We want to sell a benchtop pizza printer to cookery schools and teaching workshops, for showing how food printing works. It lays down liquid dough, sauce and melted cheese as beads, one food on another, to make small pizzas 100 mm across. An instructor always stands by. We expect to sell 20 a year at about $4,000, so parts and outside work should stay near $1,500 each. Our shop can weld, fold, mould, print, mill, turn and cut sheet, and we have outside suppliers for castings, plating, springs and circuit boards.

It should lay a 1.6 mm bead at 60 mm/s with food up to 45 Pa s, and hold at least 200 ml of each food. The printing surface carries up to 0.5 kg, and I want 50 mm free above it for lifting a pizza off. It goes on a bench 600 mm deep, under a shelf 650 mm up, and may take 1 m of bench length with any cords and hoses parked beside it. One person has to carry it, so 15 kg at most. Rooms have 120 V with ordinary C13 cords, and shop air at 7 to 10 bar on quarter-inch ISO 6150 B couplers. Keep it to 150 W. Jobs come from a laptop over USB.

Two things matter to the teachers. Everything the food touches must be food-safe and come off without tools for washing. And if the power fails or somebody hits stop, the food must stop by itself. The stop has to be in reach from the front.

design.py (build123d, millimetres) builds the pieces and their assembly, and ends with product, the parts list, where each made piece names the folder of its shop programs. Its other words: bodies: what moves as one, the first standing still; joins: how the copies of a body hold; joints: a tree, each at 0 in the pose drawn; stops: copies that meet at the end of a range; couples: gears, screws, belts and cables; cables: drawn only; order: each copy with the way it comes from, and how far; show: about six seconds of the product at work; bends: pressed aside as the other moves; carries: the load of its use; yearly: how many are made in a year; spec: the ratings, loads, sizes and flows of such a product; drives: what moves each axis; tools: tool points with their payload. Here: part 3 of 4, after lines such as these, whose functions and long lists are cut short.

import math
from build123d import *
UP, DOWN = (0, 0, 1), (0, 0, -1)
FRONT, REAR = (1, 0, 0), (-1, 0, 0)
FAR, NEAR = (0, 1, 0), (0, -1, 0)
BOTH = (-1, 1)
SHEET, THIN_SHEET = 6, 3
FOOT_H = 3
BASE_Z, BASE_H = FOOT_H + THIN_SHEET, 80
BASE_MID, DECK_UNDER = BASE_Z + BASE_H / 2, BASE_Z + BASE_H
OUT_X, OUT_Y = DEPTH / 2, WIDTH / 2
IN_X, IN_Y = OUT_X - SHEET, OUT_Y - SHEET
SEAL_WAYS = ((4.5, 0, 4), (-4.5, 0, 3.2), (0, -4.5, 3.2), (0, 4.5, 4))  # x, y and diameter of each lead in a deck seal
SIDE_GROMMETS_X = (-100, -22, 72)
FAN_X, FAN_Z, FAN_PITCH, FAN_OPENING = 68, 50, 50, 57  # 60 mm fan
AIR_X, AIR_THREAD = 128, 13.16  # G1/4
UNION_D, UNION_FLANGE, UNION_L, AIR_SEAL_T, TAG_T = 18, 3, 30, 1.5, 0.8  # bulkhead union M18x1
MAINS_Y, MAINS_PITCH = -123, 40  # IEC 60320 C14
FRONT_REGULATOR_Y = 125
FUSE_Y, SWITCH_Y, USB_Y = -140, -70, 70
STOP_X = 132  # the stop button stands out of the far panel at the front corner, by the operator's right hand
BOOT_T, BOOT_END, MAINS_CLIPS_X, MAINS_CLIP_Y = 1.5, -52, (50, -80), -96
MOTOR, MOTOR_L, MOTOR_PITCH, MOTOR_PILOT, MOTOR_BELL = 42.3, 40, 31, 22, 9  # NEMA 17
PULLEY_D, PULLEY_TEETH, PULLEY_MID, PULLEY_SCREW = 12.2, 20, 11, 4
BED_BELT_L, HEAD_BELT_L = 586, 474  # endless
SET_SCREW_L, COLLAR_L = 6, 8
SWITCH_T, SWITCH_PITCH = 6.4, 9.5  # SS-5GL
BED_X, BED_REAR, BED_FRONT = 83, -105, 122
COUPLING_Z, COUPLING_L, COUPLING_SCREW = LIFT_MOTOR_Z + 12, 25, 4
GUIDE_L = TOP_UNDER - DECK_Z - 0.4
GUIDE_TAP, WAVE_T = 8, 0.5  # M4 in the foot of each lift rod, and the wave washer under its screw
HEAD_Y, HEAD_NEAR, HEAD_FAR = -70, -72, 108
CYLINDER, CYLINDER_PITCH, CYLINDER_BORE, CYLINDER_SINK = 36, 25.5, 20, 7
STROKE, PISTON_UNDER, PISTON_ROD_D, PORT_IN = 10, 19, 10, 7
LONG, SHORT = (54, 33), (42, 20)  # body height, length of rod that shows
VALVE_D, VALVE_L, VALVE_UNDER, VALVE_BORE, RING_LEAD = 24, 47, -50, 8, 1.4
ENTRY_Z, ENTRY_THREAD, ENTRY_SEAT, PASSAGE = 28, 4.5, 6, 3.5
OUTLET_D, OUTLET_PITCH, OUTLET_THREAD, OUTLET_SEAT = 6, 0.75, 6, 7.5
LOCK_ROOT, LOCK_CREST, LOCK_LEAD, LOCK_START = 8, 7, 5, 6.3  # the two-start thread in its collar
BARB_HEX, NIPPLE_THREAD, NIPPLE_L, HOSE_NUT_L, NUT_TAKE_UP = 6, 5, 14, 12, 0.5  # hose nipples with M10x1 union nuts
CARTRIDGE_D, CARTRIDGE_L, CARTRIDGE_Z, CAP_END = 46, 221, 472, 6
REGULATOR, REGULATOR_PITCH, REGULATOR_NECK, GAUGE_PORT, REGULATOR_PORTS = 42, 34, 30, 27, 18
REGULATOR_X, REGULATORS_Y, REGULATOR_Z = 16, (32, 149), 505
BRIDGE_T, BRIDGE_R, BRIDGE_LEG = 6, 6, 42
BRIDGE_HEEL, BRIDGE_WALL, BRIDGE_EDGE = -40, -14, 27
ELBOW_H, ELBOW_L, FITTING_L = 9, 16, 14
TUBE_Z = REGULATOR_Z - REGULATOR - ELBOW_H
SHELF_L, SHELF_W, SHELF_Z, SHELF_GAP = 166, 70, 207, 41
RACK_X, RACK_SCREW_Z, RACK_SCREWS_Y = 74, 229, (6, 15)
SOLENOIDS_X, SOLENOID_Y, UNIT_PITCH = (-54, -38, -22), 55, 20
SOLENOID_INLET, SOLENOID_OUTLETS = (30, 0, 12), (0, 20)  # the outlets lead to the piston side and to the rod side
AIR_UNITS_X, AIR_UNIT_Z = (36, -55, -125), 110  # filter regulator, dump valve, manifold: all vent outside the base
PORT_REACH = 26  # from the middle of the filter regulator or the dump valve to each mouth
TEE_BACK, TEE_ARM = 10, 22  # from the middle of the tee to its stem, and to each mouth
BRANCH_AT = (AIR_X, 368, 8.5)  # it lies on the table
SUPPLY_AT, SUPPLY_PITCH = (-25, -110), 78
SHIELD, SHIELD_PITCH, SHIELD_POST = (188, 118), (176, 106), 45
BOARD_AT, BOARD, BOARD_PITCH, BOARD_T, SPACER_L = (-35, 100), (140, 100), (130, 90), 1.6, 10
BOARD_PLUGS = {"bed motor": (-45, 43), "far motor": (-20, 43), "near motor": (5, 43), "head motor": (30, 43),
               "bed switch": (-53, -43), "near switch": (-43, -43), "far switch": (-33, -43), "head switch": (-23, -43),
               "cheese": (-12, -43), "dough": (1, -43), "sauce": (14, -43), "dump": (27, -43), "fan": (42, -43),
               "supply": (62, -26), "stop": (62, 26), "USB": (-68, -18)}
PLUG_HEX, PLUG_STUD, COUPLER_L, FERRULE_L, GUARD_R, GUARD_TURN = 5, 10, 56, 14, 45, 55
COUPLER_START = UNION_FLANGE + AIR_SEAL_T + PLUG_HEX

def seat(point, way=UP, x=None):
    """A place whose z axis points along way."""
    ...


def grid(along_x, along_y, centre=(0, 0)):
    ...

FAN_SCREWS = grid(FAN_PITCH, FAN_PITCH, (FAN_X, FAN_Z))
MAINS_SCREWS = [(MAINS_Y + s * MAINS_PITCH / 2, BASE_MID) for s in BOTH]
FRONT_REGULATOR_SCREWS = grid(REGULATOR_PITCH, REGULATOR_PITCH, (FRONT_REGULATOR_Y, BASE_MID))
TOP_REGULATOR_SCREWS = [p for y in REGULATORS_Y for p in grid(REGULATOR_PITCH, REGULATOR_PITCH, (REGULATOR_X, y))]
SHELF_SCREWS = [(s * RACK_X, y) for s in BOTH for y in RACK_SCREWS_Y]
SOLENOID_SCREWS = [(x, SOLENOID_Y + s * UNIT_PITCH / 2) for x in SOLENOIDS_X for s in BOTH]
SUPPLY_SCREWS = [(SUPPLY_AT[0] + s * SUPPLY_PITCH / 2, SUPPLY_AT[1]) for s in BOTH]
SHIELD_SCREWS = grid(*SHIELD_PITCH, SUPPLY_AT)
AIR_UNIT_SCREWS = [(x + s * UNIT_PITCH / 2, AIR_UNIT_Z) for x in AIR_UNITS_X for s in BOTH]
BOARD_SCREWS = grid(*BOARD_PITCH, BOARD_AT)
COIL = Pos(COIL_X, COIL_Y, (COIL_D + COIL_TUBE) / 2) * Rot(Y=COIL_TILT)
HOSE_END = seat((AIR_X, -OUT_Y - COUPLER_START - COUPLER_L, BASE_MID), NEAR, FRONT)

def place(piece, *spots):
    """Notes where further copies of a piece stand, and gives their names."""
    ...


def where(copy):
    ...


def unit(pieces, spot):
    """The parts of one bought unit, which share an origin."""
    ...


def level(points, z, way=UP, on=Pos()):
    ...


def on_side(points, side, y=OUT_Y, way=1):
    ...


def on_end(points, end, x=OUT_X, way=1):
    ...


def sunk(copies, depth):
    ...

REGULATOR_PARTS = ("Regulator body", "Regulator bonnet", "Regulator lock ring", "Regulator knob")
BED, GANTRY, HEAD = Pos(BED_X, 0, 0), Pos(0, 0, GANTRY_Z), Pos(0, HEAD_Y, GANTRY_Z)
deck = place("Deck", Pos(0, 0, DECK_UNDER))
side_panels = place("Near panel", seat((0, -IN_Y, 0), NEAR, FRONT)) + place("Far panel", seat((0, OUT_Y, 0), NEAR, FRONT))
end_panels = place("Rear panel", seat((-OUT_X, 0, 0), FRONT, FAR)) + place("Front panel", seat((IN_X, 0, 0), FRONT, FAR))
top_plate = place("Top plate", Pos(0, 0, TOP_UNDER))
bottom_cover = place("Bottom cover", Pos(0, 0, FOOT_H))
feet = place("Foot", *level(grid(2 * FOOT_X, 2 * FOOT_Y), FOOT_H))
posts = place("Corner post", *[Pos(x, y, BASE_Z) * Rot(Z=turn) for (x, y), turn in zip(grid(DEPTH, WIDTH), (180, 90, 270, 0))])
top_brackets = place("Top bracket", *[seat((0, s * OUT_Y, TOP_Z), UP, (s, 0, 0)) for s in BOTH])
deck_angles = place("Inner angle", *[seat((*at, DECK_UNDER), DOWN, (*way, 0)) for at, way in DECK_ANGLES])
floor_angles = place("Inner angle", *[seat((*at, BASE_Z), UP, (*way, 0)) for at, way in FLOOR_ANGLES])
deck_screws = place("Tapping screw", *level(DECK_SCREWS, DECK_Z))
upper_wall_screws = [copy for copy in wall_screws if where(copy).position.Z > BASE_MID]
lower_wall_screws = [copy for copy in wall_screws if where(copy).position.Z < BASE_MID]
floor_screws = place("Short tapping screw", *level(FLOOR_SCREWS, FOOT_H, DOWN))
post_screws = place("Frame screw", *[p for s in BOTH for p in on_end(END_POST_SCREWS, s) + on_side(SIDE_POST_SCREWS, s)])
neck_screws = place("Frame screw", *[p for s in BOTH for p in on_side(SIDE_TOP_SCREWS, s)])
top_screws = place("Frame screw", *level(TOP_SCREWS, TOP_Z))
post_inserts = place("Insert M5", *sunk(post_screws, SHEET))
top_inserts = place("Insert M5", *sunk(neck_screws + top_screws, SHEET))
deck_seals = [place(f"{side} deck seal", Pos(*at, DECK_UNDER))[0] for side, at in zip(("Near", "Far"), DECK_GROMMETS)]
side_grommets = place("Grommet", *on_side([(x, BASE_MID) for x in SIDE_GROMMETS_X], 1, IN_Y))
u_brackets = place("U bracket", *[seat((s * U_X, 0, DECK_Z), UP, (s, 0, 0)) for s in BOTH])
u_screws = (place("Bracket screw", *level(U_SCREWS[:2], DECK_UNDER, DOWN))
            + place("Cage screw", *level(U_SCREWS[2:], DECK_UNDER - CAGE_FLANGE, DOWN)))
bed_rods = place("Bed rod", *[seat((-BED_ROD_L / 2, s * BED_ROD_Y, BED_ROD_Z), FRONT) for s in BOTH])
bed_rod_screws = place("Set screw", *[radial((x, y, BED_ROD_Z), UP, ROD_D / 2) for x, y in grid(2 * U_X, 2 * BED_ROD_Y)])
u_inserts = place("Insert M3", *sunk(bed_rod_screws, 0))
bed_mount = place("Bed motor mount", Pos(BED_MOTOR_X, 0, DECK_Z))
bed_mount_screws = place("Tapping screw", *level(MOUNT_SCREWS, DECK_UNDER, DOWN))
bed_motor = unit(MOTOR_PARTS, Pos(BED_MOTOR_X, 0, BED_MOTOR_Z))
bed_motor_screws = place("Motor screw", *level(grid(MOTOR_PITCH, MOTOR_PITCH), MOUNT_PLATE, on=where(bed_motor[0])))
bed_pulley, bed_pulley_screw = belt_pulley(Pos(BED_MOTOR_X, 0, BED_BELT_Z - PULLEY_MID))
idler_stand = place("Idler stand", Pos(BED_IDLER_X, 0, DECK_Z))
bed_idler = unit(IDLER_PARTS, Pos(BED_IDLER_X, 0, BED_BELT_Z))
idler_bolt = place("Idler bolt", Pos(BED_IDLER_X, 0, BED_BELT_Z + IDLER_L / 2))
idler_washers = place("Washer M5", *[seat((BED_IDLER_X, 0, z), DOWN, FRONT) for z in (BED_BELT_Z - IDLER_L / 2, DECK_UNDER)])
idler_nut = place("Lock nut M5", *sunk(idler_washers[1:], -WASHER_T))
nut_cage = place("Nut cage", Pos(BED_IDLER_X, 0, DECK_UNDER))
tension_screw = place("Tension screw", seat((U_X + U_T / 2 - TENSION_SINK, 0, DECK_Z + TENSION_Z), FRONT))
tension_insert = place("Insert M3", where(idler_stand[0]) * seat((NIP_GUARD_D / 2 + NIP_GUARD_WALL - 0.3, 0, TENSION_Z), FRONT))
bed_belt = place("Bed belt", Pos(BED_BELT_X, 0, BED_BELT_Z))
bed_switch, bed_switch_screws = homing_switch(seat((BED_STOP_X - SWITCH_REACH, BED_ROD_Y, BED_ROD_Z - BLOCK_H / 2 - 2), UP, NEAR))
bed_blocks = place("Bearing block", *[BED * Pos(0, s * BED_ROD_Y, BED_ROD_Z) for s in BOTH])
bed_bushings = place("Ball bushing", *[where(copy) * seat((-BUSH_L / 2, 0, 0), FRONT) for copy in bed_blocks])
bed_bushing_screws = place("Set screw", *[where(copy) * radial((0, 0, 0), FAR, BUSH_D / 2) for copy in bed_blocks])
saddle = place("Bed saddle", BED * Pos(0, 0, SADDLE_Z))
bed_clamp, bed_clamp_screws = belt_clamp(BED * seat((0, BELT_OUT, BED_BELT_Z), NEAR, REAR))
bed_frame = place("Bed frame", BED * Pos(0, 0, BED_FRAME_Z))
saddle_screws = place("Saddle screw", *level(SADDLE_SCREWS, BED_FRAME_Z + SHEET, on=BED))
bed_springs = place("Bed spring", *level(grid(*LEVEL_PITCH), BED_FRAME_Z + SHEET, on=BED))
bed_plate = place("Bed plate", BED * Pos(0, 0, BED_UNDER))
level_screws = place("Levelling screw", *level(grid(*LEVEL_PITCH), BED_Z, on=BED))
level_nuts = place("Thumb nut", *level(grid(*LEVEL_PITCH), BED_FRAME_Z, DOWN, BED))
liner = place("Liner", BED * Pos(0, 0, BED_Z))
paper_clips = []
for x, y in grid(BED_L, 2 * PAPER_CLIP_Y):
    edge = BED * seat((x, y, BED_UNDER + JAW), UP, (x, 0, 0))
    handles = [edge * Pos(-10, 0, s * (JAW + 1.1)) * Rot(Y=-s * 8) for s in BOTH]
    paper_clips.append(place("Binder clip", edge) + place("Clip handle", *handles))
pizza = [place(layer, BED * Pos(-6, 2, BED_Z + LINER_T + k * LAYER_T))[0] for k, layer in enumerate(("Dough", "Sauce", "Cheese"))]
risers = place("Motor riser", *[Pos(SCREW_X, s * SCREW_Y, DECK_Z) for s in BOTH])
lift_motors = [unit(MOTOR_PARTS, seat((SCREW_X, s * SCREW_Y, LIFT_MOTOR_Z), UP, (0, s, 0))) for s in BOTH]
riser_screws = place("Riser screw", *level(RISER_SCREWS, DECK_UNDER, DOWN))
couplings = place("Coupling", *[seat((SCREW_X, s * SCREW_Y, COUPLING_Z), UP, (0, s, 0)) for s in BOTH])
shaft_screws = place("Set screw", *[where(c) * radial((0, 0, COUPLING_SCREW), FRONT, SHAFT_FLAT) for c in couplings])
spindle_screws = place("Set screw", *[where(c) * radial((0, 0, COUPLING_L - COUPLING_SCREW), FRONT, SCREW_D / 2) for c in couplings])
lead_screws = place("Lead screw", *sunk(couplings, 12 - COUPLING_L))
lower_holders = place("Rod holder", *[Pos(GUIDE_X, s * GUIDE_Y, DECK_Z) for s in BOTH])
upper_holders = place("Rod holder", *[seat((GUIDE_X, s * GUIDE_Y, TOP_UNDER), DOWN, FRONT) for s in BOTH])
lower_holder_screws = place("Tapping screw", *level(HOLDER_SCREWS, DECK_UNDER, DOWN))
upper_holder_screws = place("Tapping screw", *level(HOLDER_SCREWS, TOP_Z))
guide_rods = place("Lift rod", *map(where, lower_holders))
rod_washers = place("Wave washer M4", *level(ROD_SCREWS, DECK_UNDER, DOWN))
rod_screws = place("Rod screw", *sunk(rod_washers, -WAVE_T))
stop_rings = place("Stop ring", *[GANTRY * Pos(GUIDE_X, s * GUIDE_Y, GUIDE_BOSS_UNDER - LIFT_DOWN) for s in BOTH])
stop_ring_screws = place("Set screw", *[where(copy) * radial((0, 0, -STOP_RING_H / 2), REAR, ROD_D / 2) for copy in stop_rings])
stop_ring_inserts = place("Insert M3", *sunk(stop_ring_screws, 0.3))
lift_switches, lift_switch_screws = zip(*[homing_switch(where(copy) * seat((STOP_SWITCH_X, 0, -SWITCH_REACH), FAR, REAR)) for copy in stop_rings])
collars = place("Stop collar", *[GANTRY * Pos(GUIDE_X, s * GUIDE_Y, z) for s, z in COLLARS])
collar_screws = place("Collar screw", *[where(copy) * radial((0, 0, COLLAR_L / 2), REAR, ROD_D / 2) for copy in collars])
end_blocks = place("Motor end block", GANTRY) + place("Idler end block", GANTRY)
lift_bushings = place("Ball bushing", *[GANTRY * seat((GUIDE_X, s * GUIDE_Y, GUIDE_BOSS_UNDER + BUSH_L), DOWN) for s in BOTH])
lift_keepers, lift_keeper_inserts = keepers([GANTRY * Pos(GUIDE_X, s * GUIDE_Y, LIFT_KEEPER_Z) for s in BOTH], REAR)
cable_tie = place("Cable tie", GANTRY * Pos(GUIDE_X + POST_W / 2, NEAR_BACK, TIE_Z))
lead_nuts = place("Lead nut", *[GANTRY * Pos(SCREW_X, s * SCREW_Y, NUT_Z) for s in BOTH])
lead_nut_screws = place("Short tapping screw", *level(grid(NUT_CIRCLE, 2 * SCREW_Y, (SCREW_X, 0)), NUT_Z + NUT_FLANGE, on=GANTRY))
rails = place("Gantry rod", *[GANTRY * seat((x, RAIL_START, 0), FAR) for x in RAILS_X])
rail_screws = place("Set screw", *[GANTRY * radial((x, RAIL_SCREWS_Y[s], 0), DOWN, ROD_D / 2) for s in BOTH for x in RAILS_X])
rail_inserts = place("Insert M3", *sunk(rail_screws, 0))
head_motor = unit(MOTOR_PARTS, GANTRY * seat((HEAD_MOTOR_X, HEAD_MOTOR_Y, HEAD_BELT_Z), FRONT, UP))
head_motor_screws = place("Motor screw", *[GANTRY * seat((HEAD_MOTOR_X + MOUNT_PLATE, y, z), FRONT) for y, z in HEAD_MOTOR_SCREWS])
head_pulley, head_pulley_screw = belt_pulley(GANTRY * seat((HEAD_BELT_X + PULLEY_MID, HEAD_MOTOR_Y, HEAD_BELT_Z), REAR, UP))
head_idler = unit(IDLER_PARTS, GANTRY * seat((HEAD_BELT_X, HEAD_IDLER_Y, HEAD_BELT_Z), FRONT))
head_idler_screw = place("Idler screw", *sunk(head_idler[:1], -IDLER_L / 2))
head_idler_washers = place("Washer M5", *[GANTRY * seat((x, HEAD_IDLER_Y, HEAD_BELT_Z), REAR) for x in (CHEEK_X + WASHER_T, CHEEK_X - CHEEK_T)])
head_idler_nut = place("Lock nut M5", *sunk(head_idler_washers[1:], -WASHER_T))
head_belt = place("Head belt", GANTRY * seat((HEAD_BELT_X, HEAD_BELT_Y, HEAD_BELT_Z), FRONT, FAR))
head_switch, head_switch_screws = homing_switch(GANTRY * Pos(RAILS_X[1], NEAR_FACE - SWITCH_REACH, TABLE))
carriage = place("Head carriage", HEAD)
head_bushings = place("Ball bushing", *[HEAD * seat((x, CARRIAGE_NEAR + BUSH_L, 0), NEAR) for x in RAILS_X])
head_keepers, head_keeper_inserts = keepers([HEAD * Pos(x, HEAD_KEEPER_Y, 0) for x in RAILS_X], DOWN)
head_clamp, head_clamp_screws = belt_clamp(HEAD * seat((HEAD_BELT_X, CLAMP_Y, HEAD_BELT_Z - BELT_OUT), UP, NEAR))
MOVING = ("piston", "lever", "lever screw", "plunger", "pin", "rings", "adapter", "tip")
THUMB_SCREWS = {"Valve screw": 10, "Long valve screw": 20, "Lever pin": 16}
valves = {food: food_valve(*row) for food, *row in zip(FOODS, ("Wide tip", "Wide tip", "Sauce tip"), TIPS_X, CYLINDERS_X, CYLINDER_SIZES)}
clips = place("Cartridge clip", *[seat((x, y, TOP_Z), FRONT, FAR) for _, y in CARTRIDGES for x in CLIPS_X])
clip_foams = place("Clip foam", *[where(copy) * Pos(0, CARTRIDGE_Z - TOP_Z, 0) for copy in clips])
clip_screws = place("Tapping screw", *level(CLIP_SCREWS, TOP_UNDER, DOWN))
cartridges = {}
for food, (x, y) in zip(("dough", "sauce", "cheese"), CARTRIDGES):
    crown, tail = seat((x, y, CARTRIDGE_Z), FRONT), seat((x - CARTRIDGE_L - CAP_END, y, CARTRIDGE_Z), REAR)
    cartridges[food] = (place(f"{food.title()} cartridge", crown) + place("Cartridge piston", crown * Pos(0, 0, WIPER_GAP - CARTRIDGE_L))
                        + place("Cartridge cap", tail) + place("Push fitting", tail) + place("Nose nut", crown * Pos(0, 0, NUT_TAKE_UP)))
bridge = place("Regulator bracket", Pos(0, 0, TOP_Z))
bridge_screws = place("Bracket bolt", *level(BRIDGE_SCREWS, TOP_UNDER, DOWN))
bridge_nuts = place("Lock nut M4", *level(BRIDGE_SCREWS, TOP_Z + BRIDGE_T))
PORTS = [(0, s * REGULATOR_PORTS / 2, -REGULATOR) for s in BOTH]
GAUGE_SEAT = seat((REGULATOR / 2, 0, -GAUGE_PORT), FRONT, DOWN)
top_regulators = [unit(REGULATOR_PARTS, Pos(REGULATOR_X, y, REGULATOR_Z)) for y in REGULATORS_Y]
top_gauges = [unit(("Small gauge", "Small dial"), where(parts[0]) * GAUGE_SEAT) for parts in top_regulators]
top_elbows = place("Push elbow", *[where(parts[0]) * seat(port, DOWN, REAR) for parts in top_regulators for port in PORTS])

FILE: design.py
top_regulator_screws = place("Regulator screw", *level(TOP_REGULATOR_SCREWS, REGULATOR_Z + BRIDGE_T))
front_regulator = unit(REGULATOR_PARTS, seat((IN_X, FRONT_REGULATOR_Y, BASE_MID), FRONT, UP))
front_gauge = unit(("Large gauge", "Large dial"), where(front_regulator[0]) * GAUGE_SEAT * Rot(Z=180))
front_fittings = place("Push fitting", *[where(front_regulator[0]) * seat(port, DOWN) for port in PORTS])
front_regulator_screws = place("Regulator screw", *on_end(FRONT_REGULATOR_SCREWS, 1))

# Solenoid rack and air units
RACK = Pos(0, OUT_Y, SHELF_Z)
shelves = place("Lower shelf", RACK * Pos(0, 0, -THIN_SHEET)) + place("Upper shelf", RACK * Pos(0, 0, SHELF_GAP))
shelf_blocks = place("Shelf block", *[RACK * Pos(s * RACK_X, 0, 0) for s in BOTH])
shelf_screws = place("Tapping screw", *level(SHELF_SCREWS, -THIN_SHEET, DOWN, RACK), *level(SHELF_SCREWS, SHELF_GAP + THIN_SHEET, UP, RACK))
rack_screws = place("Frame screw", *on_side([(s * RACK_X, RACK_SCREW_Z) for s in BOTH], 1, IN_Y, -1))
rack_inserts = place("Insert M5", *sunk(rack_screws, SHEET))
solenoids = place("Solenoid valve", *[RACK * seat((x, SOLENOID_Y, 0), UP, FAR) for x in SOLENOIDS_X])
solenoid_screws = place("Unit screw", *level(SOLENOID_SCREWS, -THIN_SHEET, DOWN, RACK))
branch = place("Triple branch", Pos(BRANCH_AT))
air_units = [place(piece, seat((x, OUT_Y, AIR_UNIT_Z), FAR, DOWN))[0] for piece, x in zip(("Filter regulator", "Dump valve", "Manifold"), AIR_UNITS_X)]
air_unit_screws = place("Air unit screw", *on_side(AIR_UNIT_SCREWS, 1, IN_Y, -1))
air_tee = place("Air tee", where(air_units[0]) * seat((0, PORT_REACH, 16), FAR, FRONT))

# In the base
fan = place("Fan", *on_side([(FAN_X, FAN_Z)], -1, IN_Y, -1))
fan_guard = place("Fan guard", *on_side([(FAN_X, FAN_Z)], -1))
fan_screws = place("Fan screw", *on_side(FAN_SCREWS, -1, OUT_Y + 2))
fan_nuts = place("Lock nut M3", *on_side(FAN_SCREWS, -1, IN_Y - 15, -1))
union = place("Bulkhead union", *on_side([(AIR_X, BASE_MID)], -1))
earth_tag = place("Earth tag", *on_side([(AIR_X, BASE_MID)], -1, IN_Y, -1))
union_nut = place("Union nut", *sunk(earth_tag, -TAG_T))
air_seal = place("Sealing washer", *sunk(union, -UNION_FLANGE))
inlet_plug = place("Inlet plug", *sunk(air_seal, -AIR_SEAL_T))
coupler = place("Quick coupler", *sunk(union, -COUPLER_START))
air_hose = place("Hose end", HOSE_END) + place("Coiled hose", COIL)
mains_inlet = place("Mains inlet", *on_end([(MAINS_Y, BASE_MID)], 1, IN_X))
mains_plug = place("Mains plug", where(mains_inlet[0]))
inlet_boot = place("Inlet boot", where(mains_inlet[0]))
mains_clips = place("Cable clip", *[seat((x, MAINS_CLIP_Y, DECK_UNDER), DOWN, FRONT) for x in MAINS_CLIPS_X])
mains_screws = place("Inlet screw", *on_end(MAINS_SCREWS, 1))
mains_nuts = place("Lock nut M3", *on_end(MAINS_SCREWS, 1, IN_X - 3 - BOOT_T, -1))
rear_units, rear_nuts = [], []
for piece, y, thread in (("Fuse holder", FUSE_Y, 12), ("Mains switch", SWITCH_Y, 12), ("USB socket", USB_Y, 22)):
    rear_units += place(piece, *on_end([(y, BASE_MID)], -1))
    rear_nuts += place(f"Panel nut M{thread}", *on_end([(y, BASE_MID)], -1, IN_X, -1))
stop_button = place("Stop button", *on_side([(STOP_X, BASE_MID)], 1))
stop_nut = place("Panel nut M22", *on_side([(STOP_X, BASE_MID)], 1, IN_Y, -1))
supply = place("Power supply", Pos(*SUPPLY_AT, BASE_Z))
spacers = place("Board spacer", *level(BOARD_SCREWS, BASE_Z)) + place("Shield spacer", *level(SHIELD_SCREWS, BASE_Z))
floor_unit_screws = place("Unit screw", *level(SUPPLY_SCREWS + SHIELD_SCREWS + BOARD_SCREWS, FOOT_H, DOWN))
shield = place("Drip shield", Pos(*SUPPLY_AT, BASE_Z + SHIELD_POST))
shield_screws = place("Unit screw", *level(SHIELD_SCREWS, BASE_Z + SHIELD_POST + THIN_SHEET))
board = place("Controller board", Pos(*BOARD_AT, BASE_Z + SPACER_L))
board_screws = place("Unit screw", *level(BOARD_SCREWS, BASE_Z + SPACER_L + BOARD_T))


# ---------------------------------------------------------------- order of assembly

def put(copies, way, travel=40):
    return [{"put": list(copies), "from": list(way), "travel": travel}]


def axis_of(copy):
    return tuple(round(v, 4) + 0 for v in Plane(where(copy)).z_dir)


def fit(copies, travel=20):
    """Screws, nuts and the like, each along its own axis."""
    ways = dict.fromkeys(map(axis_of, copies))
    return [step for way in ways for step in put([c for c in copies if axis_of(c) == way], way, travel)]


def aside(name, steps, way, travel):
    """A group that is built on the bench and then put in as one."""
    return [{"group": name, "steps": steps}] + put([f"@{name}"], way, travel)


def close_to(copies, host, reach):
    return [c for c in copies if (where(c).position - where(host).position).length < reach]


head_steps = put(carriage, UP) + fit(head_keeper_inserts) + fit(head_bushings, 50) + fit(head_keepers)
for v in valves.values():
    head_steps += fit(v["inserts"] + v["body insert"]) + put(v["cylinder"] + v["piston"], UP) + fit(v["cylinder screws"], 60) + fit(v["fittings"])
for food, v in valves.items():
    steps = (put(v["plunger"], UP) + [{"put": v["rings"], "in_place": "opened"}] + put(v["body"], DOWN, 50) + fit(v["barb"])
             + fit(v["hose nut"]) + put(v["adapter"], DOWN)
             + [{**put(v["tip"], DOWN, 10)[0], "lead": LOCK_LEAD, "at": list(where(v["tip"][0]).position)}])
    head_steps += aside(f"{food} valve", steps, DOWN, 130) + fit(v["body screw"], 25)
    head_steps += put(v["lever"], UP) + fit(v["lever screw"]) + fit(v["pin"])

gantry_steps = (
    put(end_blocks[:1], UP) + fit(rail_inserts[:2] + lift_keeper_inserts[:1]) + fit(lift_bushings[:1], 50) + fit(lift_keepers[:1])
    + put(head_motor, REAR, 60) + fit(head_motor_screws) + put([lead_screws[0], lead_nuts[0]], UP, 160) + fit(lead_nut_screws[::2])
    + put(head_pulley, FRONT) + fit(head_pulley_screw)
    + put(head_switch, UP) + fit(head_switch_screws) + put(rails, FAR, 60)
    + aside("head", head_steps, FAR, 260)
    + aside("idler end", put(end_blocks[1:], UP) + fit(rail_inserts[2:] + lift_keeper_inserts[1:]) + fit(lift_bushings[1:], 50)
            + fit(lift_keepers[1:]) + put([lead_screws[1], lead_nuts[1]], UP, 160) + fit(lead_nut_screws[1::2]), FAR, 50)
    + put(head_idler_washers[:1], FRONT) + put(head_idler, FRONT) + fit(head_idler_screw, 40) + fit(head_idler_washers[1:]) + fit(head_idler_nut)
    + fit(rail_screws) + [{"put": head_belt, "in_place": "wound"}] + put(head_clamp, UP, 5) + fit(head_clamp_screws))

slide_steps = put(u_brackets[:1], UP) + fit(u_inserts[:2]) + put(bed_rods, FRONT)
for k in range(2):
    steps = put([bed_blocks[k]], UP) + fit([bed_bushings[k]], 50) + fit([bed_bushing_screws[k]])
    slide_steps += aside(f"bed bearing {k + 1}", steps, FRONT, 130)
slide_steps += put(u_brackets[1:], FRONT) + fit(u_inserts[2:]) + fit(bed_rod_screws)

order = (
    put(deck, UP) + put(deck_angles, DOWN) + fit(deck_screws) + fit(deck_seals) + fit(mains_clips)
    + put(bed_mount, UP) + fit(bed_mount_screws) + put(bed_motor, DOWN, 60) + fit(bed_motor_screws)
    + put(bed_pulley, UP) + fit(bed_pulley_screw) + put(bed_switch, UP) + fit(bed_switch_screws)
    + put(idler_stand, UP) + fit(tension_insert) + aside("bed slide", slide_steps, UP, 60)
    + aside("idler nut", put(nut_cage, UP) + put(idler_nut, UP) + put(idler_washers[1:], UP), DOWN, 20) + fit(u_screws)
    + put(idler_washers[:1], UP) + put(bed_idler, UP) + fit(idler_bolt, 60) + fit(tension_screw, 30)
    + put(saddle, UP, 60) + put(bed_frame, UP) + fit(saddle_screws, 40)
    + [{"put": bed_belt, "in_place": "wound"}] + [{"put": bed_clamp, "path": [[0, 0, -10], [0, -100, 0]]}]
    + fit(bed_clamp_screws)
    + put(bed_springs, UP) + put(bed_plate, UP) + fit(level_screws, 40) + fit(level_nuts)
    + put(risers, UP) + put(lift_motors[0], UP) + put(lift_motors[1], UP) + fit(riser_screws, 40)
    + put(couplings, UP) + fit(shaft_screws) + put(lower_holders, UP) + fit(lower_holder_screws) + put(guide_rods, UP)
    + fit(rod_washers) + fit(rod_screws) + put(collars[:2], UP, 230) + fit(collar_screws[:2]))
for k, ring in enumerate(stop_rings):
    steps = put([ring], UP) + fit([stop_ring_inserts[k]]) + put(lift_switches[k], FAR) + fit(lift_switch_screws[k])
    order += aside(f"lift stop {k + 1}", steps, UP, 220)
order += (fit(stop_ring_screws) + aside("gantry", gantry_steps, UP, 260)
          + fit(spindle_screws) + put(collars[2:], UP, 110) + fit(collar_screws[2:]) + [{"put": cable_tie, "in_place": "tied"}])
for k, post in enumerate(posts):
    order += aside(f"corner {k + 1}", put([post], UP) + fit(close_to(post_inserts, post, 60)), DOWN, 40)
order += (
    aside("rear wall", put(end_panels[:1], UP) + fit(rear_units, 50) + fit(rear_nuts, 40), REAR, 60)
    + aside("front wall", put(end_panels[1:], UP) + put(mains_inlet, REAR) + put(inlet_boot, REAR) + fit(mains_screws) + fit(mains_nuts)
            + put(front_regulator, REAR, 70) + fit(front_regulator_screws) + fit(front_fittings), FRONT, 80)
    + aside("near wall", put(side_panels[:1], UP) + fit(fan) + fit(fan_guard) + fit(fan_screws, 40) + fit(fan_nuts)
            + fit(union, 40) + fit(earth_tag, 30) + fit(union_nut, 30) + fit(air_seal) + fit(inlet_plug), NEAR, 80)
    + aside("far wall", put(side_panels[1:], UP) + fit(side_grommets) + fit(stop_button, 50) + fit(stop_nut, 40)
            + fit(air_units[:1]) + fit(air_unit_screws[:2]) + fit(air_tee) + fit(air_units[1:]) + fit(air_unit_screws[2:]), FAR, 60)
    + fit(post_screws) + fit(upper_wall_screws) + put(front_gauge, UP, 50)
    + aside("solenoid rack", put(shelves[:1], UP) + put(solenoids, UP) + fit(solenoid_screws)
            + put(shelf_blocks, UP) + fit(rack_inserts) + put(shelves[1:], UP) + fit(shelf_screws), FAR, 40)
    + fit(rack_screws))

bridge_steps = put(bridge, UP)
for k in range(2):
    steps = put(top_regulators[k], UP) + put(top_gauges[k], FRONT) + fit(top_elbows[2 * k:2 * k + 2])
    bridge_steps += aside(f"regulator {k + 1}", steps, DOWN, 70)
top_steps = put(top_plate, UP)
for k, bracket in enumerate(top_brackets):
    top_steps += aside(f"top edge {k + 1}", put([bracket], UP) + fit(close_to(top_inserts, bracket, 60)), DOWN, 40)
top_steps += (fit(top_screws) + put(upper_holders, DOWN) + fit(upper_holder_screws) + put(clips, UP) + fit(clip_screws) + fit(clip_foams)
              + aside("regulators", bridge_steps + fit(top_regulator_screws), UP, 60) + fit(bridge_screws) + fit(bridge_nuts))
floor_steps = (put(bottom_cover, UP) + put(floor_angles, UP) + fit(floor_screws) + put(supply + spacers, UP)
               + fit(floor_unit_screws) + put(board + shield, UP) + fit(board_screws + shield_screws) + put(feet, DOWN))
order += aside("top", top_steps, UP, 40) + fit(neck_screws) + aside("floor", floor_steps, DOWN, 70) + fit(lower_wall_screws)
for food, (barrel, piston, cap, fitting, nut) in cartridges.items():
    order += [{"group": f"{food} cartridge", "steps": put([barrel], UP) + put([piston], REAR) + fit([cap], 30) + fit([fitting, nut])},
              {"put": [f"@{food} cartridge"], "path": [[0, 0, 9.5], [-240, 0, 0]]}]  # in from the rear, then pressed into its clips
order += put(liner, UP, 3) + [step for parts in paper_clips for step in put(parts, Plane(where(parts[0])).x_dir, 15)]
order += [{"put": [layer], "path": [[0, 0, 12], [160, 0, 0]]} for layer in pizza]
order += put(branch, FAR) + fit(coupler, 30) + put(air_hose, NEAR, 20) + fit(mains_plug, 30)


# ---------------------------------------------------------------- hoses, tubes and leads

def mouth(copy, at, way=UP, body="frame"):
    """Where a line leaves a copy; at and way are in the piece's own coordinates."""
    plane = Plane(where(copy) * seat(at, way))
    return body, plane.origin, plane.z_dir


def plug(name):
    return mouth(board[0], (*BOARD_PLUGS[name], BOARD_T))


def through(grommet, dx, dy):
    return mouth(grommet, (dx, dy, SHEET / 2))


def line(d, finish, start, *rest):
    """A line from one mouth to another."""
    *between, (body, end, out) = rest
    knots = [start, *[p if isinstance(p[0], str) else ("frame", Vector(p), None) for p in between], (body, end, -out)]
    route = []
    for k, (body, point, way) in enumerate(knots):
        if way is None:
            way = (knots[k + 1][1] - point).normalized() + (point - knots[k - 1][1]).normalized()
        route.append([body, list(point), list(way.normalized())])
    return {"d": d, "finish": finish, "through": route}


def socket(fitting, body="frame"):
    return mouth(fitting, (0, 0, FITTING_L), UP, body)


def motor_socket(motor, body="frame"):
    return mouth(motor[2], (MOTOR / 2 + 6, 0, 5 - MOTOR_L), FRONT, body)


def switch_tag(switch, body="frame"):
    return mouth(switch[0], (0, -2.9, SWITCH_T / 2), NEAR, body)


def supply_terminal(k):
    return mouth(supply[0], (72, 9.5 * (k - 3), 16))


def manifold_port(k):
    return mouth(air_units[2], (-20, 15 * k - 20, 16), REAR)


def air_port(copy, side, reach=PORT_REACH):
    return mouth(copy, (0, side * reach, 16), (0, side, 0))


def sealed(side, way):
    return mouth(deck_seals[side], (*SEAL_WAYS[way][:2], SHEET + 1))


def inlet_tab(x):
    return mouth(mains_inlet[0], (x, 0, -20), DOWN)


def boot_neck(dx, dy):
    return mouth(inlet_boot[0], (dx, dy, BOOT_END + 3), DOWN)


def elbow_mouth(k):
    return mouth(top_elbows[k], (ELBOW_L, 0, ELBOW_H), FRONT)


def behind_leg(k, way):
    """Where the tube of an elbow has passed through the regulators' bracket."""
    return "frame", Vector(BRIDGE_WALL - BRIDGE_T - 2, elbow_mouth(k)[1].Y, TUBE_Z), Vector(way)


def in_tie(dx, d):
    return mouth(cable_tie[0], (dx, -d / 2, 0), UP, "gantry")


def on_gantry(*points):
    return [("gantry", Vector(point), None) for point in points]


def on_head(point, way):
    return "head", (HEAD * Pos(point)).position, Vector(way)

def on_frame(point, way):
    return "frame", Vector(point), Vector(way)


TUBE, LEAD = "#dfe3e8 plastic", "black rubber"
HOSE_Z = VALVE_UNDER + ENTRY_Z
FOOD_ROUTES = {  # 8 x 6 hose, food grade
    "dough": ("#e2e2e6 plastic", on_frame((180, -83, 438), (1, 0, -1.5)), on_head((182, -14, 14), (-1, 0.2, -2)),
              on_head((96, 28, -42), (-4, 1.5, -0.4)), on_head((54, 35, -34), (-4, -0.3, 2))),
    "sauce": ("#b5482c plastic", on_frame((200, -14, 446), (1, 0.1, -1)), on_head((204, 52, 10), (-1, -0.3, -1)),
              on_head((124, -8, HOSE_Z), (-1, -1, 0))),
    "cheese": ("#e8e6e0 plastic", on_frame((168, 78, 450), (1, 0, -1)), on_head((136, 104, -8), (-1, -0.8, -0.5)), on_head((52, 22, HOSE_Z), (-1, -1, 0)),
               on_head((18, -12, HOSE_Z), (-1, -1, 0)), on_head((-3, -21, HOSE_Z), REAR)),
}
CYLINDER_ROUTES = {  # to the piston side, then to the rod side; all come down outside the hand's room
    "cheese": (((-78, 110, 296), (-80, 200, 322), (-66, 244, 324)),
               ((-78, 110, 310), (-76, 200, 340), (-62, 264, 330))),
    "dough": (((62, 100, 312), (76, 196, 336), (44, 244, 356), (-16, 258, 346)),
              ((62, 100, 322), (72, 190, 348), (48, 246, 368), (-20, 300, 346))),
    "sauce": (((82, 105, 316), (86, 198, 340), (50, 254, 348), (0, 260, 332)),
              ((82, 100, 336), (82, 185, 356), (60, 250, 374), (-6, 306, 348))),
}
cables = []
for k, (food, v) in enumerate(valves.items()):
    finish, *route = FOOD_ROUTES[food]
    x = SOLENOIDS_X[k]
    cables += [
        line(8, finish, *[mouth(cartridges[food][0], (0, 0, z)) for z in (NIPPLE_THREAD, NIPPLE_L)], *route,
             mouth(v["barb"][0], (0, 0, BARB_HEX + NIPPLE_L), DOWN, "head"), mouth(v["barb"][0], (0, 0, BARB_HEX + NIPPLE_THREAD), UP, "head")),
        *[line(6, TUBE, socket(fitting, "head"), *points, on_frame((x, OUT_Y + SOLENOID_Y + outlet, 280), DOWN), mouth(solenoids[k], (outlet, 0, 34)))
          for fitting, points, outlet in zip(v["fittings"], CYLINDER_ROUTES[food], SOLENOID_OUTLETS)],
        line(6, TUBE, mouth(branch[0], (0, 14 * (1 - k), 22)), (84, 376 - 12 * k, 104), (x + 30, 362 - 10 * k, 188 - 4 * k),
             mouth(solenoids[k], SOLENOID_INLET, FRONT)),
        line(3, LEAD, plug(food), (-40 + 12 * k, 76, 50 + 4 * k), (-72 + 8 * k, 130, 42), through(side_grommets[1], 4 * (k - 1), -2),
             on_frame((SIDE_GROMMETS_X[1] + 4 * (k - 1), 228, 66), UP), on_frame((SIDE_GROMMETS_X[1] + 4 * (k - 1), 210, 115), UP),
             on_frame((x, OUT_Y + 2, SHELF_Z + 3), UP), mouth(solenoids[k], (-42, 0, 14), REAR)),
    ]

# Air: coupler, bulkhead union, one tube across the base, then outside the far panel filter regulator, tee, dump valve and manifold with
# relief valve; from there 6 bar to one regulator a cartridge. The tee feeds the solenoids ahead of the dump valve, so the food valves
# still have air to shut when the power goes. Uncoupling the hose vents them back through the filter regulator.
cables += [
    line(8, TUBE, mouth(union[0], (0, 0, -UNION_L), DOWN), (126, -128, 22), (108, 0, 14), (74, 126, 22), through(side_grommets[2], 0, 0),
         on_frame((92, 272, 72), (0.4, 0.2, 1)), on_frame((98, 248, 107), (-0.3, -1, 0.3)), air_port(air_units[0], -1)),
    line(8, TUBE, mouth(air_tee[0], (0, 0, TEE_BACK + TEE_ARM)), air_port(air_units[1], -1)),
    line(8, TUBE, air_port(air_units[1], 1), air_port(air_units[2], -1, 30)),
    line(8, TUBE, mouth(air_tee[0], (TEE_ARM, 0, TEE_BACK), FRONT), (14, 262, 22), on_frame((86, 300, 5), FRONT), mouth(branch[0], (0, -24, 0), NEAR)),
    line(6, TUBE, manifold_port(2), (-142, 246, 156), (-146, 270, 122), (-116, 250, 56), mouth(side_grommets[0], (-3.5, 0, SHEET / 2), DOWN),
         (-88, 140, 64), (0, 116, 70), socket(front_fittings[1])),
    line(6, TUBE, socket(front_fittings[0]), (30, 134, 72), (-66, 146, 68), through(side_grommets[0], 3.5, 0), (-88, 238, 80), (-88, 238, 150),
         (-96, 228, 236), (-48, 213, 320), (-49, 216, 425), (-62, 190, 472), (-92, 110, 506), (-116, -10, 532), (-170, -50, 538), (-196, -76, 498),
         socket(cartridges["dough"][3])),
    line(6, TUBE, manifold_port(1), (-108, 220, 240), (-57, 216, 322), (-57, 219, 429), (-73, 165, 449), (-80, 80, 441), (-64, 44, 451),
         behind_leg(1, FRONT), elbow_mouth(1)),
    line(6, TUBE, manifold_port(0), (-91, 214, 244), (-40, 212, 316), (-41, 218, 424), (-53, 184, 458), behind_leg(3, FRONT), elbow_mouth(3)),
    line(6, TUBE, elbow_mouth(0), behind_leg(0, REAR), (-76, 28, 480), (-128, 34, 492), (-152, 5, 480), socket(cartridges["sauce"][3])),
    line(6, TUBE, elbow_mouth(2), behind_leg(2, REAR), (-84, 140, 476), (-165, 136, 488), (-190, 108, 478), socket(cartridges["cheese"][3])),
]

# Rails: mains 120 V 3 A in double-insulated 1 mm2 cores, as thick as the cord's, from the booted inlet through fuse and switch, whose
#   tags are sleeved, to the supply. The live core is clipped under the deck. The supply's case and the air inlet each have an earth core.
#   24 V 6.5 A from the supply through a fuse on the board; it feeds the fan (0.1 A) and the 5 V 0.5 A converter for the logic.
#   24 V behind the stop button feeds four DRV8825 drivers (set to 0.75 A a phase) and four MOSFET outputs; one input watches it.
# Bed, near lift, far lift and head motor: one driver, one step signal and one four-core lead each.
# Three food solenoids and the dump valve (0.1 A each): one MOSFET and one pair each.
# Four homing switches: one input and one pair each. Each lift motor homes on its own, which squares the gantry.
# Plugs at the board: supply JST VH, stop button Mini-Fit Jr, motors XH 4-way, fan XH 3-way, valves XH 2-way, homing switches PH.
# The computer reaches the controller through the USB socket.
# Every lead to a unit on the bottom cover has the slack to let it down by 80 mm and be unplugged there; the earth core has the most.
cables += [
    line(7, LEAD, mouth(mains_plug[0], (0, 0, SHEET + 46)), (264, -128, 26), ("frame", Vector(330, -175, 3.5), Vector(-1, 1, 0))),
    line(3, "brown plastic", inlet_tab(-7), boot_neck(-2, 2.2), (98, -114, 68), *[mouth(clip, (0, 0, 4), REAR) for clip in mains_clips],
         (-122, -116, 70), (-132, -138, 51), mouth(rear_units[0], (-2, 0, -36), DOWN)),
    line(3, "brown plastic", mouth(rear_units[0], (2, 0, -36), DOWN), (-126, -105, 44), mouth(rear_units[1], (-2, 0, -30), DOWN)),
    line(3, "brown plastic", mouth(rear_units[1], (2, 0, -30), DOWN), (-130, -50, 36), (-100, -26, 20), (-70, -56, 42), (-20, -112, 44), on_frame((31, -138, 42), FRONT),
         supply_terminal(0)),
    line(3, "blue plastic", inlet_tab(7), boot_neck(2, 2.2), (110, -100, 47), (94, -68, 40), (74, -86, 41), (60, -122, 43), supply_terminal(1)),
    line(3, "green plastic", inlet_tab(0), boot_neck(2, -2.2), (106, -106, 38), (98, -48, 30), (73, -76, 33), (58, -110, 43), supply_terminal(2)),
    line(3, "green plastic", inlet_tab(0), boot_neck(-2, -2.2), (110, -148, 45), mouth(earth_tag[0], (TAG_T / 2 - 19, 0, 9))),
    line(2.5, "black plastic", supply_terminal(4), on_frame((50, -80, 42), FAR), (40, 48, 46), mouth(board[0], (62, -28.5, BOARD_T))),
    line(2.5, "red plastic", supply_terminal(5), on_frame((44, -72, 42), FAR), (32, 52, 50), mouth(board[0], (62, -23.5, BOARD_T))),
    line(5, LEAD, plug("stop"), (32, 104, 50), (58, 88, 62), (82, 114, 72), on_frame((108, 147, 52), (1, 0.2, -0.4)), mouth(stop_button[0], (0, 0, -36), DOWN)),
    line(4, LEAD, mouth(board[0], (*BOARD_PLUGS["USB"], BOARD_T + 4), REAR), (-128, 56, 22), (-112, 18, 24), (-86, 34, 34), (-114, 66, 44),
         mouth(rear_units[2], (0, 0, -22), DOWN)),
    line(3, LEAD, plug("dump"), (6, 76, 44), (-16, 136, 50), through(side_grommets[1], -3, 4), (-42, 220, 58), (-55, 250, 78),
         on_frame((-55, 276, 97), UP), mouth(air_units[1], (0, 0, 58))),
    line(3, LEAD, plug("fan"), (18, 40, 56), (30, -40, 70), (74, -140, 68), mouth(fan[0], (0, 0, 15))),
    line(4, LEAD, plug("bed motor"), (-76, 122, 52), (-22, 44, 68), (-60, 4, 66), motor_socket(bed_motor)),
    line(4, LEAD, plug("far motor"), (-36, 148, 38), (4, 150, 32), (14, 178, 44), (-22, 182, 60), sealed(1, 0), (-24, 178, 118),
         motor_socket(lift_motors[1])),
    line(4, LEAD, plug("near motor"), (-24, 108, 60), (0, 0, 72), on_frame((-36, -150, 64), NEAR), sealed(0, 0), (-24, -174, 118), motor_socket(lift_motors[0])),
    line(4, LEAD, plug("head motor"), (-6, 108, 60), (8, 0, 78), on_frame((-43, -150, 70), NEAR), sealed(0, 3), (-30, -186, 134),
         (50, -184, 178), (40, -178, 222), (-40, -160, 274), in_tie(-4, 4), *on_gantry((-51, -151, 344), (-44, -131, 363)),
         motor_socket(head_motor, "gantry")),
    line(3.2, LEAD, plug("bed switch"), (-104, 74, 68), (-132, 120, 78), (-88, 156, 73), (-62, 170, 68), sealed(1, 1), (-72, 168, 110),
         (-156, 96, 100), (-158, 58, 116), (-153, 40, 123), switch_tag(bed_switch)),
    line(3.2, LEAD, plug("near switch"), (-66, 28, 52), (-20, -40, 66), on_frame((-58, -150, 64), NEAR), sealed(0, 1), (-38, -150, 170), switch_tag(lift_switches[0])),
    line(3.2, LEAD, plug("far switch"), (-66, 76, 62), (-10, 110, 79), (-34, 152, 64), sealed(1, 2), (-38, 152, 170), switch_tag(lift_switches[1])),
    line(3.2, LEAD, plug("head switch"), (-52, 30, 50), (-14, -40, 64), on_frame((-50, -154, 60), NEAR), sealed(0, 2), (-35, -191, 136),
         (45, -190, 180), (36, -183, 219), (-35, -164, 278), in_tie(3, 3.2), *on_gantry((-30, -154, 334), (8, -152, 320), (28, -134, 298)),
         switch_tag(head_switch, "gantry")),
]

# ---------------------------------------------------------------- pieces

YELLOW, BLACK, STEEL, BLACK_STEEL = "#f2b705 plastic", "black plastic", "steel", "blackened steel"


def thread(d, pitch, start, way, length, male=False):
    return {"male": male, "d": d, "pitch": pitch, "from": list(start), "to": list(Vector(start) + Vector(way) * length)}


def made(material, finish, *names, **more):
    return {name: {"folder": name.lower().replace(" ", "_"), "material": material, "finish": finish, **more} for name in names}


def bought(name, material, finish, grams, *threads, **more):
    return {"bought": name, "material": material, "finish": finish, "grams": grams, "threads": list(threads), **more}


def cylinder_threads(size):
    return [thread(5, 0.8, (0, CYLINDER / 2, z), NEAR, 5) for z in (PORT_IN, size[0] - PORT_IN)]


STEPPER = "NEMA 17 stepper motor, 40 long, 0.4 N m, 1.5 A, 1.5 ohm, tapped M3 in both end bells"
IDLER = "GT2 idler pulley, 20 teeth, with ball bearings, bore 5"
LEAD_SCREW = "lead screw Tr8x2 x 245 with brass flange nut"
SHORT_CYLINDER = f"compact air cylinder, double acting, bore {CYLINDER_BORE}, stroke {STROKE}"
LONG_CYLINDER = f"{SHORT_CYLINDER}, magnet piston, long rod"
AIR_REGULATOR = "relieving air regulator 0.5 to 4 bar with backflow and locking knob"
AIR_HOSE = "coiled air hose 1/4 inch x 25 ft, with swivel end and spring guard"
MICROSWITCH = "lever microswitch SS-5GL"
BINDER_CLIP = "binder clip 19 mm"
BARREL = "dispensing cartridge 240 ml with threaded hose nose, food grade, 7 bar"
M5_STUD = thread(5, 0.8, (0, 0, 0), DOWN, 4, male=True)
GAUGE_STUD = thread(9.73, 0.907, (0, 0, 0), DOWN, 7, male=True)
UNIT_THREADS = [thread(3, 0.5, (0, s * UNIT_PITCH / 2, 0), UP, 5) for s in BOTH]

pieces = {
    **made("acrylic", YELLOW, "Near panel", "Far panel", "Front panel", "Rear panel", "Deck", "Top plate"),
    **made("acrylic", BLACK, "Bed frame"),
    **made("acrylic", "clear", "Regulator bracket"),
    **made("ABS V0", BLACK, "Bottom cover", "Drip shield"),
    **made("PETG", BLACK, "Corner post", "Inner angle", "Top bracket", "U bracket", "Bed saddle", "Belt clamp", "Idler stand",
           "Nut cage", "Rod holder", "Stop ring", "Idler end block", "Head carriage", "Cartridge clip", "Shelf block"),
    **made("ASA", BLACK, "Bed motor mount", "Motor riser", "Motor end block"),  # a motor held at full current (6.8 W) settles near 78 C
    **made("aluminium 6061-T6", "black anodised", "Bed plate", "Valve lever", "Lower shelf", "Upper shelf"),
    **made("aluminium 6061-T6", "aluminium", "Bearing block"),
    **made("stainless steel 316", "stainless steel", "Long plunger", "Short plunger"),
    **made("stainless steel 304", "stainless steel", "Bed spring"),
    **made("acetal (POM)", BLACK, "Valve body"),  # food grade
    **made("FR4", "green plastic", "Controller board"),
    **{name: {"bought": standard, "finish": BLACK_STEEL} for name, standard in {
        "Frame screw": "ISO7380 M5x12", "Idler screw": "ISO7380 M5x30", "Regulator screw": "ISO7380 M4x12",
        "Bracket bolt": "ISO7380 M4x20", "Motor screw": "ISO7380 M3x8", "Unit screw": "ISO7380 M3x6", "Inlet screw": "ISO7380 M3x16",
        "Levelling screw": "ISO7380 M3x25", "Tension screw": "ISO7380 M3x25", "Air unit screw": "ISO7380 M3x10", "Collar screw": "ISO4026 M4x6",
        "Fan screw": "ISO7380 M3x30", "Riser screw": "ISO4762 M3x35", "Cage screw": "TAPPING 3.9x19", "Saddle screw": "ISO4762 M4x30",
        "Idler bolt": "ISO4762 M5x50", "Lever screw": "ISO4762 M5x16", "Long cylinder screw": "ISO4762 M5x55",
        "Short cylinder screw": "ISO4762 M5x45", "Set screw": "ISO4026 M3x6", "Tapping screw": "TAPPING 2.9x13",
        "Short tapping screw": "TAPPING 2.9x9.5", "Bracket screw": "TAPPING 3.9x16", "Switch screw": "TAPPING 2.2x13",
        "Rod screw": "ISO7380 M4x12"}.items()},
    **{name: {"bought": standard} for name, standard in {
        "Insert M5": "INSERT M5x7", "Insert M3": "INSERT M3x4", "Lock nut M3": "ISO10511 M3", "Lock nut M4": "ISO10511 M4",
        "Lock nut M5": "ISO7040 M5", "Thumb nut": "DIN466 M3", "Wave washer M4": "DIN137 M4", "Foot": "FOOT 20x3"}.items()},
    "Plunger ring": {"bought": "ORING 5.5x1.5", "material": "silicone"},  # food grade
    "Washer M5": bought("large washer ISO 7093, 5.3 x 15 x 1.2", "steel", "zinc steel", 1.5),
    **{name: bought(f"knurled thumb screw DIN 653, M3 x {length}", "stainless steel 304", BLACK_STEEL, 3,
                    thread(3, 0.5, (0, 0, 0), DOWN, length, male=True)) for name, length in THUMB_SCREWS.items()},
    "Keeper screw": bought("cone-point set screw ISO 4027, M3 x 6", "steel", BLACK_STEEL, 0.2, thread(3, 0.5, (0, 0, 0), DOWN, 4.7, male=True)),
    "Clip foam": bought("self-adhesive EPDM foam tape 12 x 1.5", "foam", "black rubber", 0.2),
    "Cable tie": bought("cable tie 2.5 x 100", "PA6", BLACK, 0.2, flexible=True),
    "Grommet": bought("rubber grommet 16 x 20 for 6 mm panels", "rubber", "black rubber", 2),
    "Near deck seal": bought("split sealing grommet 20 for 6 mm panels, four leads", "rubber EPDM", "black rubber", 3),
    "Far deck seal": bought("split sealing grommet 20 for 6 mm panels, three leads", "rubber EPDM", "black rubber", 3),
    "Cable clip": bought("self-adhesive cable clip 3 mm", "PA6 V0", BLACK, 0.5),
    "Shield spacer": bought(f"hexagon spacer M3 x {SHIELD_POST}", "PA6", BLACK, 1, thread(3, 0.5, (0, 0, 0), UP, SHIELD_POST)),
    "Board spacer": bought("hexagon spacer M3 x 10", "brass", "brass", 2, thread(3, 0.5, (0, 0, 0), UP, SPACER_L)),
    "Motor front bell": bought(STEPPER, "aluminium", "aluminium", 35, *[thread(3, 0.5, (x, y, 0), DOWN, 5) for x, y in grid(MOTOR_PITCH, MOTOR_PITCH)]),
    "Motor stator": bought(STEPPER, "steel", "black paint", 150),
    "Motor rear bell": bought(STEPPER, "aluminium", "black paint", 35, *[thread(3, 0.5, (x, y, -MOTOR_L), UP, 5) for x, y in grid(MOTOR_PITCH, MOTOR_PITCH)]),
    "Motor rotor": bought(STEPPER, "steel", STEEL, 60),
    "Pulley": bought("GT2 timing pulley, 20 teeth, bore 5", "aluminium", "aluminium", 6, thread(3, 0.5, (8, 0, PULLEY_SCREW), REAR, 5.5)),
    "Idler race": bought(IDLER, "steel", STEEL, 3),
    "Idler wheel": bought(IDLER, "aluminium", "aluminium", 3),
    "Bed belt": bought(f"endless GT2 timing belt 6 x {BED_BELT_L}", "rubber", "black rubber", 5),
    "Head belt": bought(f"endless GT2 timing belt 6 x {HEAD_BELT_L}", "rubber", "black rubber", 4),
    "Ball bushing": bought("linear ball bushing LM8LUU", "steel", STEEL, 30),
    "Bed rod": bought("hardened ground shaft 8 g6 x 356", "hardened shaft steel", "chrome", 140),
    "Lift rod": bought(f"hardened ground shaft 8 g6 x {GUIDE_L:g}, one end tapped M4", "hardened shaft steel", "chrome", 132,
                       thread(4, 0.7, (0, 0, 0), UP, GUIDE_TAP)),
    "Gantry rod": bought("hardened ground shaft 8 g6 x 280", "hardened shaft steel", "chrome", 110),
    "Coupling": bought("helical beam coupling 5 to 8, 19 x 25", "aluminium", "aluminium", 15,
                       *[thread(3, 0.5, (9.5, 0, z), REAR, 5.5) for z in (COUPLING_SCREW, COUPLING_L - COUPLING_SCREW)]),
    "Lead screw": bought(LEAD_SCREW, "stainless steel 304", "stainless steel", 78),
    "Lead nut": bought(LEAD_SCREW, "brass", "brass", 12),
    "Stop collar": bought("shaft collar DIN 705 A8", "steel", "zinc steel", 9, thread(4, 0.7, (-8, 0, COLLAR_L / 2), FRONT, 4)),
    "Switch body": bought(MICROSWITCH, "PBT-GF30", BLACK, 1.5),
    "Switch lever": bought(MICROSWITCH, "stainless spring steel 301", STEEL, 0.2, flexible=True),
    "Long cylinder": bought(LONG_CYLINDER, "aluminium", "aluminium", 125, *cylinder_threads(LONG)),
    "Long piston rod": bought(LONG_CYLINDER, "stainless steel 304", "chrome", 50, thread(5, 0.8, (0, 0, sum(LONG)), DOWN, 9)),
    "Short cylinder": bought(SHORT_CYLINDER, "aluminium", "aluminium", 98, *cylinder_threads(SHORT)),
    "Short piston rod": bought(SHORT_CYLINDER, "stainless steel 304", "chrome", 27, thread(5, 0.8, (0, 0, sum(SHORT)), DOWN, 9)),
    "Push fitting": bought("push-in fitting M5 for 6 mm tube", "brass", BLACK, 4, M5_STUD),
    "Push elbow": bought("push-in swivel elbow M5 for 6 mm tube", "brass", BLACK, 6, M5_STUD),
    "Hose barb": bought("hose nipple M8x1 with 2 mm sealing nose, for 8 x 6 hose and union nut, food grade", "acetal (POM)", BLACK, 2,
                        thread(8, 1, (0, 0, 0), DOWN, ENTRY_THREAD, male=True), thread(10, 1, (0, 0, BARB_HEX), UP, NIPPLE_THREAD, male=True)),
    **{name: bought("knurled union nut M10x1 for 8 x 6 hose, 10 bar", "acetal (POM)", finish, 1, thread(10, 1, (0, 0, 0), UP, 6.5))
       for name, finish in (("Hose nut", BLACK), ("Nose nut", "#ece8d8 plastic"))},
    "Luer adapter": bought("male Luer lock adapter M6x0.75 with 2 mm sealing nose, food grade", "PP", "white plastic", 1,
                           thread(OUTLET_D, OUTLET_PITCH, (0, 0, 0), UP, OUTLET_THREAD, male=True)),
    "Wide tip": bought("tapered Luer lock dispensing tip 1.6 mm, olive, food grade", "HDPE", "#8f9a3a plastic", 0.6),
    "Sauce tip": bought("tapered Luer lock dispensing tip 1.6 mm, amber, food grade", "HDPE", "#a5532c plastic", 0.6),
    **{f"{food} cartridge": bought(BARREL, "PP", finish, 55, thread(CARTRIDGE_D, 3, (0, 0, -CARTRIDGE_L), UP, 19, male=True),
                                   thread(10, 1, (0, 0, 0), UP, NIPPLE_THREAD, male=True))
       for food, finish in (("Dough", "#ece8d8 plastic"), ("Sauce", "#9a5140 plastic"), ("Cheese", "#ece6cc plastic"))},
    "Cartridge piston": bought("wiper piston for 240 ml cartridge, food grade", "HDPE", "white plastic", 5),
    "Cartridge cap": bought("screw-on air cap for 240 ml cartridge", "PP", "#1d2a6e plastic", 22,
                            thread(CARTRIDGE_D, 3, (0, 0, -CAP_END), DOWN, 19), thread(5, 0.8, (0, 0, 0), DOWN, CAP_END)),
    "Regulator body": bought(AIR_REGULATOR, "aluminium", "#5c6166 paint", 140, thread(REGULATOR_NECK - 4, 1, (0, 0, 0), DOWN, 8),
                             *[thread(4, 0.7, (x, y, 0), DOWN, 10) for x, y in grid(REGULATOR_PITCH, REGULATOR_PITCH)],
                             *[thread(5, 0.8, port, UP, 6) for port in PORTS], thread(9.73, 0.907, (REGULATOR / 2, 0, -GAUGE_PORT), REAR, 9)),
    "Regulator bonnet": bought(AIR_REGULATOR, "acetal (POM)", BLACK, 25, thread(REGULATOR_NECK - 4, 1, (0, 0, 0), DOWN, 6, male=True)),
    "Regulator lock ring": bought(AIR_REGULATOR, "acetal (POM)", "#d8401e plastic", 2),
    "Regulator knob": bought(AIR_REGULATOR, "acetal (POM)", BLACK, 10),
    "Large gauge": bought("pressure gauge 50 mm, 6 bar, long back stem G1/8", "steel", "black paint", 90, GAUGE_STUD),
    "Large dial": bought("pressure gauge 50 mm, 6 bar, long back stem G1/8", "aluminium", "white paint", 6),
    "Small gauge": bought("pressure gauge 40 mm, 6 bar, back stem G1/8", "steel", "black paint", 52, GAUGE_STUD),
    "Small dial": bought("pressure gauge 40 mm, 6 bar, back stem G1/8", "aluminium", "white paint", 4),
    "Solenoid valve": bought("5/2 solenoid valve, monostable, with throttled exhausts, 24 V 2.5 W", "aluminium", "grey paint", 85,
                             *[thread(3, 0.5, (s * UNIT_PITCH / 2, 0, 0), UP, 5) for s in BOTH]),
    "Triple branch": bought("push-in triple branch, 8 mm to three 6 mm tubes", "PBT-GF30", "#d5d8da plastic", 20),
    "Air tee": bought("push-in run tee with stem, for 8 mm tube", "PBT-GF30", "#d5d8da plastic", 10),
    "Dump valve": bought("3/2 solenoid dump valve, normally closed, 24 V 3 W", "aluminium", "grey paint", 130, *UNIT_THREADS),
    "Manifold": bought("three-way air manifold with 7 bar relief valve", "aluminium", "aluminium", 110, *UNIT_THREADS),
    "Filter regulator": bought("miniature filter regulator with backflow, bowl, drain and gauge, 5 micron, 10 bar in, locked at 6 bar",
                               "aluminium", "grey paint", 140, *UNIT_THREADS),
    "Bulkhead union": bought("bulkhead union M18x1, G1/4 female to 8 mm tube", "brass", "brass", 36,
                             thread(AIR_THREAD, 1.337, (0, 0, UNION_FLANGE), DOWN, 12), thread(UNION_D, 1, (0, 0, 0), DOWN, 14, male=True)),
    "Union nut": bought("panel nut M18x1", "brass", "brass", 8, thread(UNION_D, 1, (0, 0, 0), UP, 4)),
    "Earth tag": bought("earth tag M18 with 6.3 mm blade", "brass", "brass", 3),
    "Sealing washer": bought("sealing washer DIN 7603 A for G1/4, 13.5 x 17 x 1.5", "copper", "copper", 1),
    "Inlet plug": bought("quick coupling plug ISO 6150 B, G1/4", "brass", "brass", 30, thread(AIR_THREAD, 1.337, (0, 0, 0), DOWN, PLUG_STUD, male=True)),
    "Quick coupler": bought("quick coupler ISO 6150 B, 1/4 inch", "brass", "brass", 110, thread(10, 1, (0, 0, COUPLER_L), DOWN, 8)),
    "Coiled hose": bought(AIR_HOSE, "PA6", "#e6d92a plastic", 230),
    "Hose end": bought(AIR_HOSE, "steel", "chrome", 22, thread(10, 1, (0, 0, 0), DOWN, 7, male=True)),
    "Power supply": bought("enclosed power supply LRS-150-24, 120 V to 24 V 150 W", "aluminium", "aluminium", 480,
                           *[thread(3, 0.5, (s * SUPPLY_PITCH / 2, 0, 0), UP, 4) for s in BOTH]),
    "Fan": bought("fan 60 x 15, 24 V 2 W", "PBT-GF30", BLACK, 38),
    "Fan guard": bought("finger guard 60 mm", "PA6", BLACK, 4),
    "Mains inlet": bought("mains inlet IEC 60320 C14, 250 V 10 A", "PA6 V0", BLACK, 12),
    "Inlet boot": bought("flanged insulating boot for a C14 inlet", "PA6 V0", BLACK, 8),
    "Mains plug": bought("mains cord connector IEC 60320 C13 with moulded strain relief", "PVC", BLACK, 30),
    "Fuse holder": bought("panel fuse holder with fuse 5 x 20, T 3.15 A 250 V", "PBT-GF30 V0", BLACK, 8, thread(12, 1, (0, 0, 0), DOWN, 13, male=True)),
    "Mains switch": bought("latching mains push switch 125 V 6 A", "PA6 V0", BLACK, 8, thread(12, 1, (0, 0, 0), DOWN, 13, male=True)),
    "USB socket": bought("panel USB B socket with lead", "PA6", BLACK, 14, thread(22, 1, (0, 0, 0), DOWN, 22, male=True)),
    "Stop button": bought("latching emergency stop button 22 mm, NC, 24 V 10 A", "PA6", "red plastic", 40, thread(22, 1, (0, 0, 0), DOWN, 14, male=True)),
    **{f"Panel nut M{d}": bought(f"panel nut M{d}x1", "PA6", BLACK, 1, thread(d, 1, (0, 0, 0), UP, 4)) for d in (12, 22)},
    "Liner": bought("baking paper 184 x 156", "card", "white paper", 2),
    "Binder clip": bought(BINDER_CLIP, "spring steel", "black paint", 2, flexible=True),
    "Clip handle": bought(BINDER_CLIP, "spring steel", "chrome", 0.5),
    **{name: bought(f"printed {name.lower()}", "food", finish, grams, prop=True)
       for name, finish, grams in (("Dough", "#eadfc8 plastic", 7), ("Sauce", "#a8321c plastic", 5), ("Cheese", "#f4efe0 plastic", 3))},
}

# ---------------------------------------------------------------- bodies, joints and drives

bodies = {
    "frame": [],
    "bed": (bed_blocks + bed_bushings + bed_bushing_screws + saddle + bed_clamp + bed_clamp_screws + bed_frame + saddle_screws
            + bed_springs + bed_plate + level_screws + level_nuts + liner + sum(paper_clips, []) + pizza),
    "gantry": (end_blocks + lift_bushings + lead_nuts + lead_nut_screws + rails + rail_screws + rail_inserts + head_motor[:3]
               + head_motor_screws + head_idler[:1] + head_idler_screw + head_idler_washers + head_idler_nut + head_belt + head_switch
               + head_switch_screws + lift_keepers + lift_keeper_inserts + cable_tie),
    "head": (carriage + head_bushings + head_keepers + head_keeper_inserts + head_clamp + head_clamp_screws
             + [copy for v in valves.values() for part in v if part not in MOVING for copy in v[part]]),
    **{f"{food} plunger": [copy for part in MOVING for copy in v[part]] for food, v in valves.items()},
    **{f"{food} piston": [parts[1]] for food, parts in cartridges.items()},
    "bed rotor": bed_motor[3:] + bed_pulley + bed_pulley_screw,
    "bed idler": bed_idler[1:],
    "head rotor": head_motor[3:] + head_pulley + head_pulley_screw,
    "head idler": head_idler[1:],
    **{name: [lift_motors[k][3], couplings[k], shaft_screws[k], spindle_screws[k], lead_screws[k]] for k, name in enumerate(("near screw", "far screw"))},
}


def slide(name, on, moves, copy, axis, low, high):
    return {"name": name, "type": "slide", "on": on, "moves": moves, "at": list(where(copy).position), "axis": axis, "range": [low, high]}


def spindle(body, on):
    copy = bodies[body][0]
    return {"name": body, "type": "hinge", "on": on, "moves": body, "at": list(where(copy).position), "axis": axis_of(copy)}


BED_RANGE = (BED_REAR - BED_X, BED_FRONT - BED_X)
HEAD_RANGE = (HEAD_NEAR - HEAD_Y, HEAD_FAR - HEAD_Y)
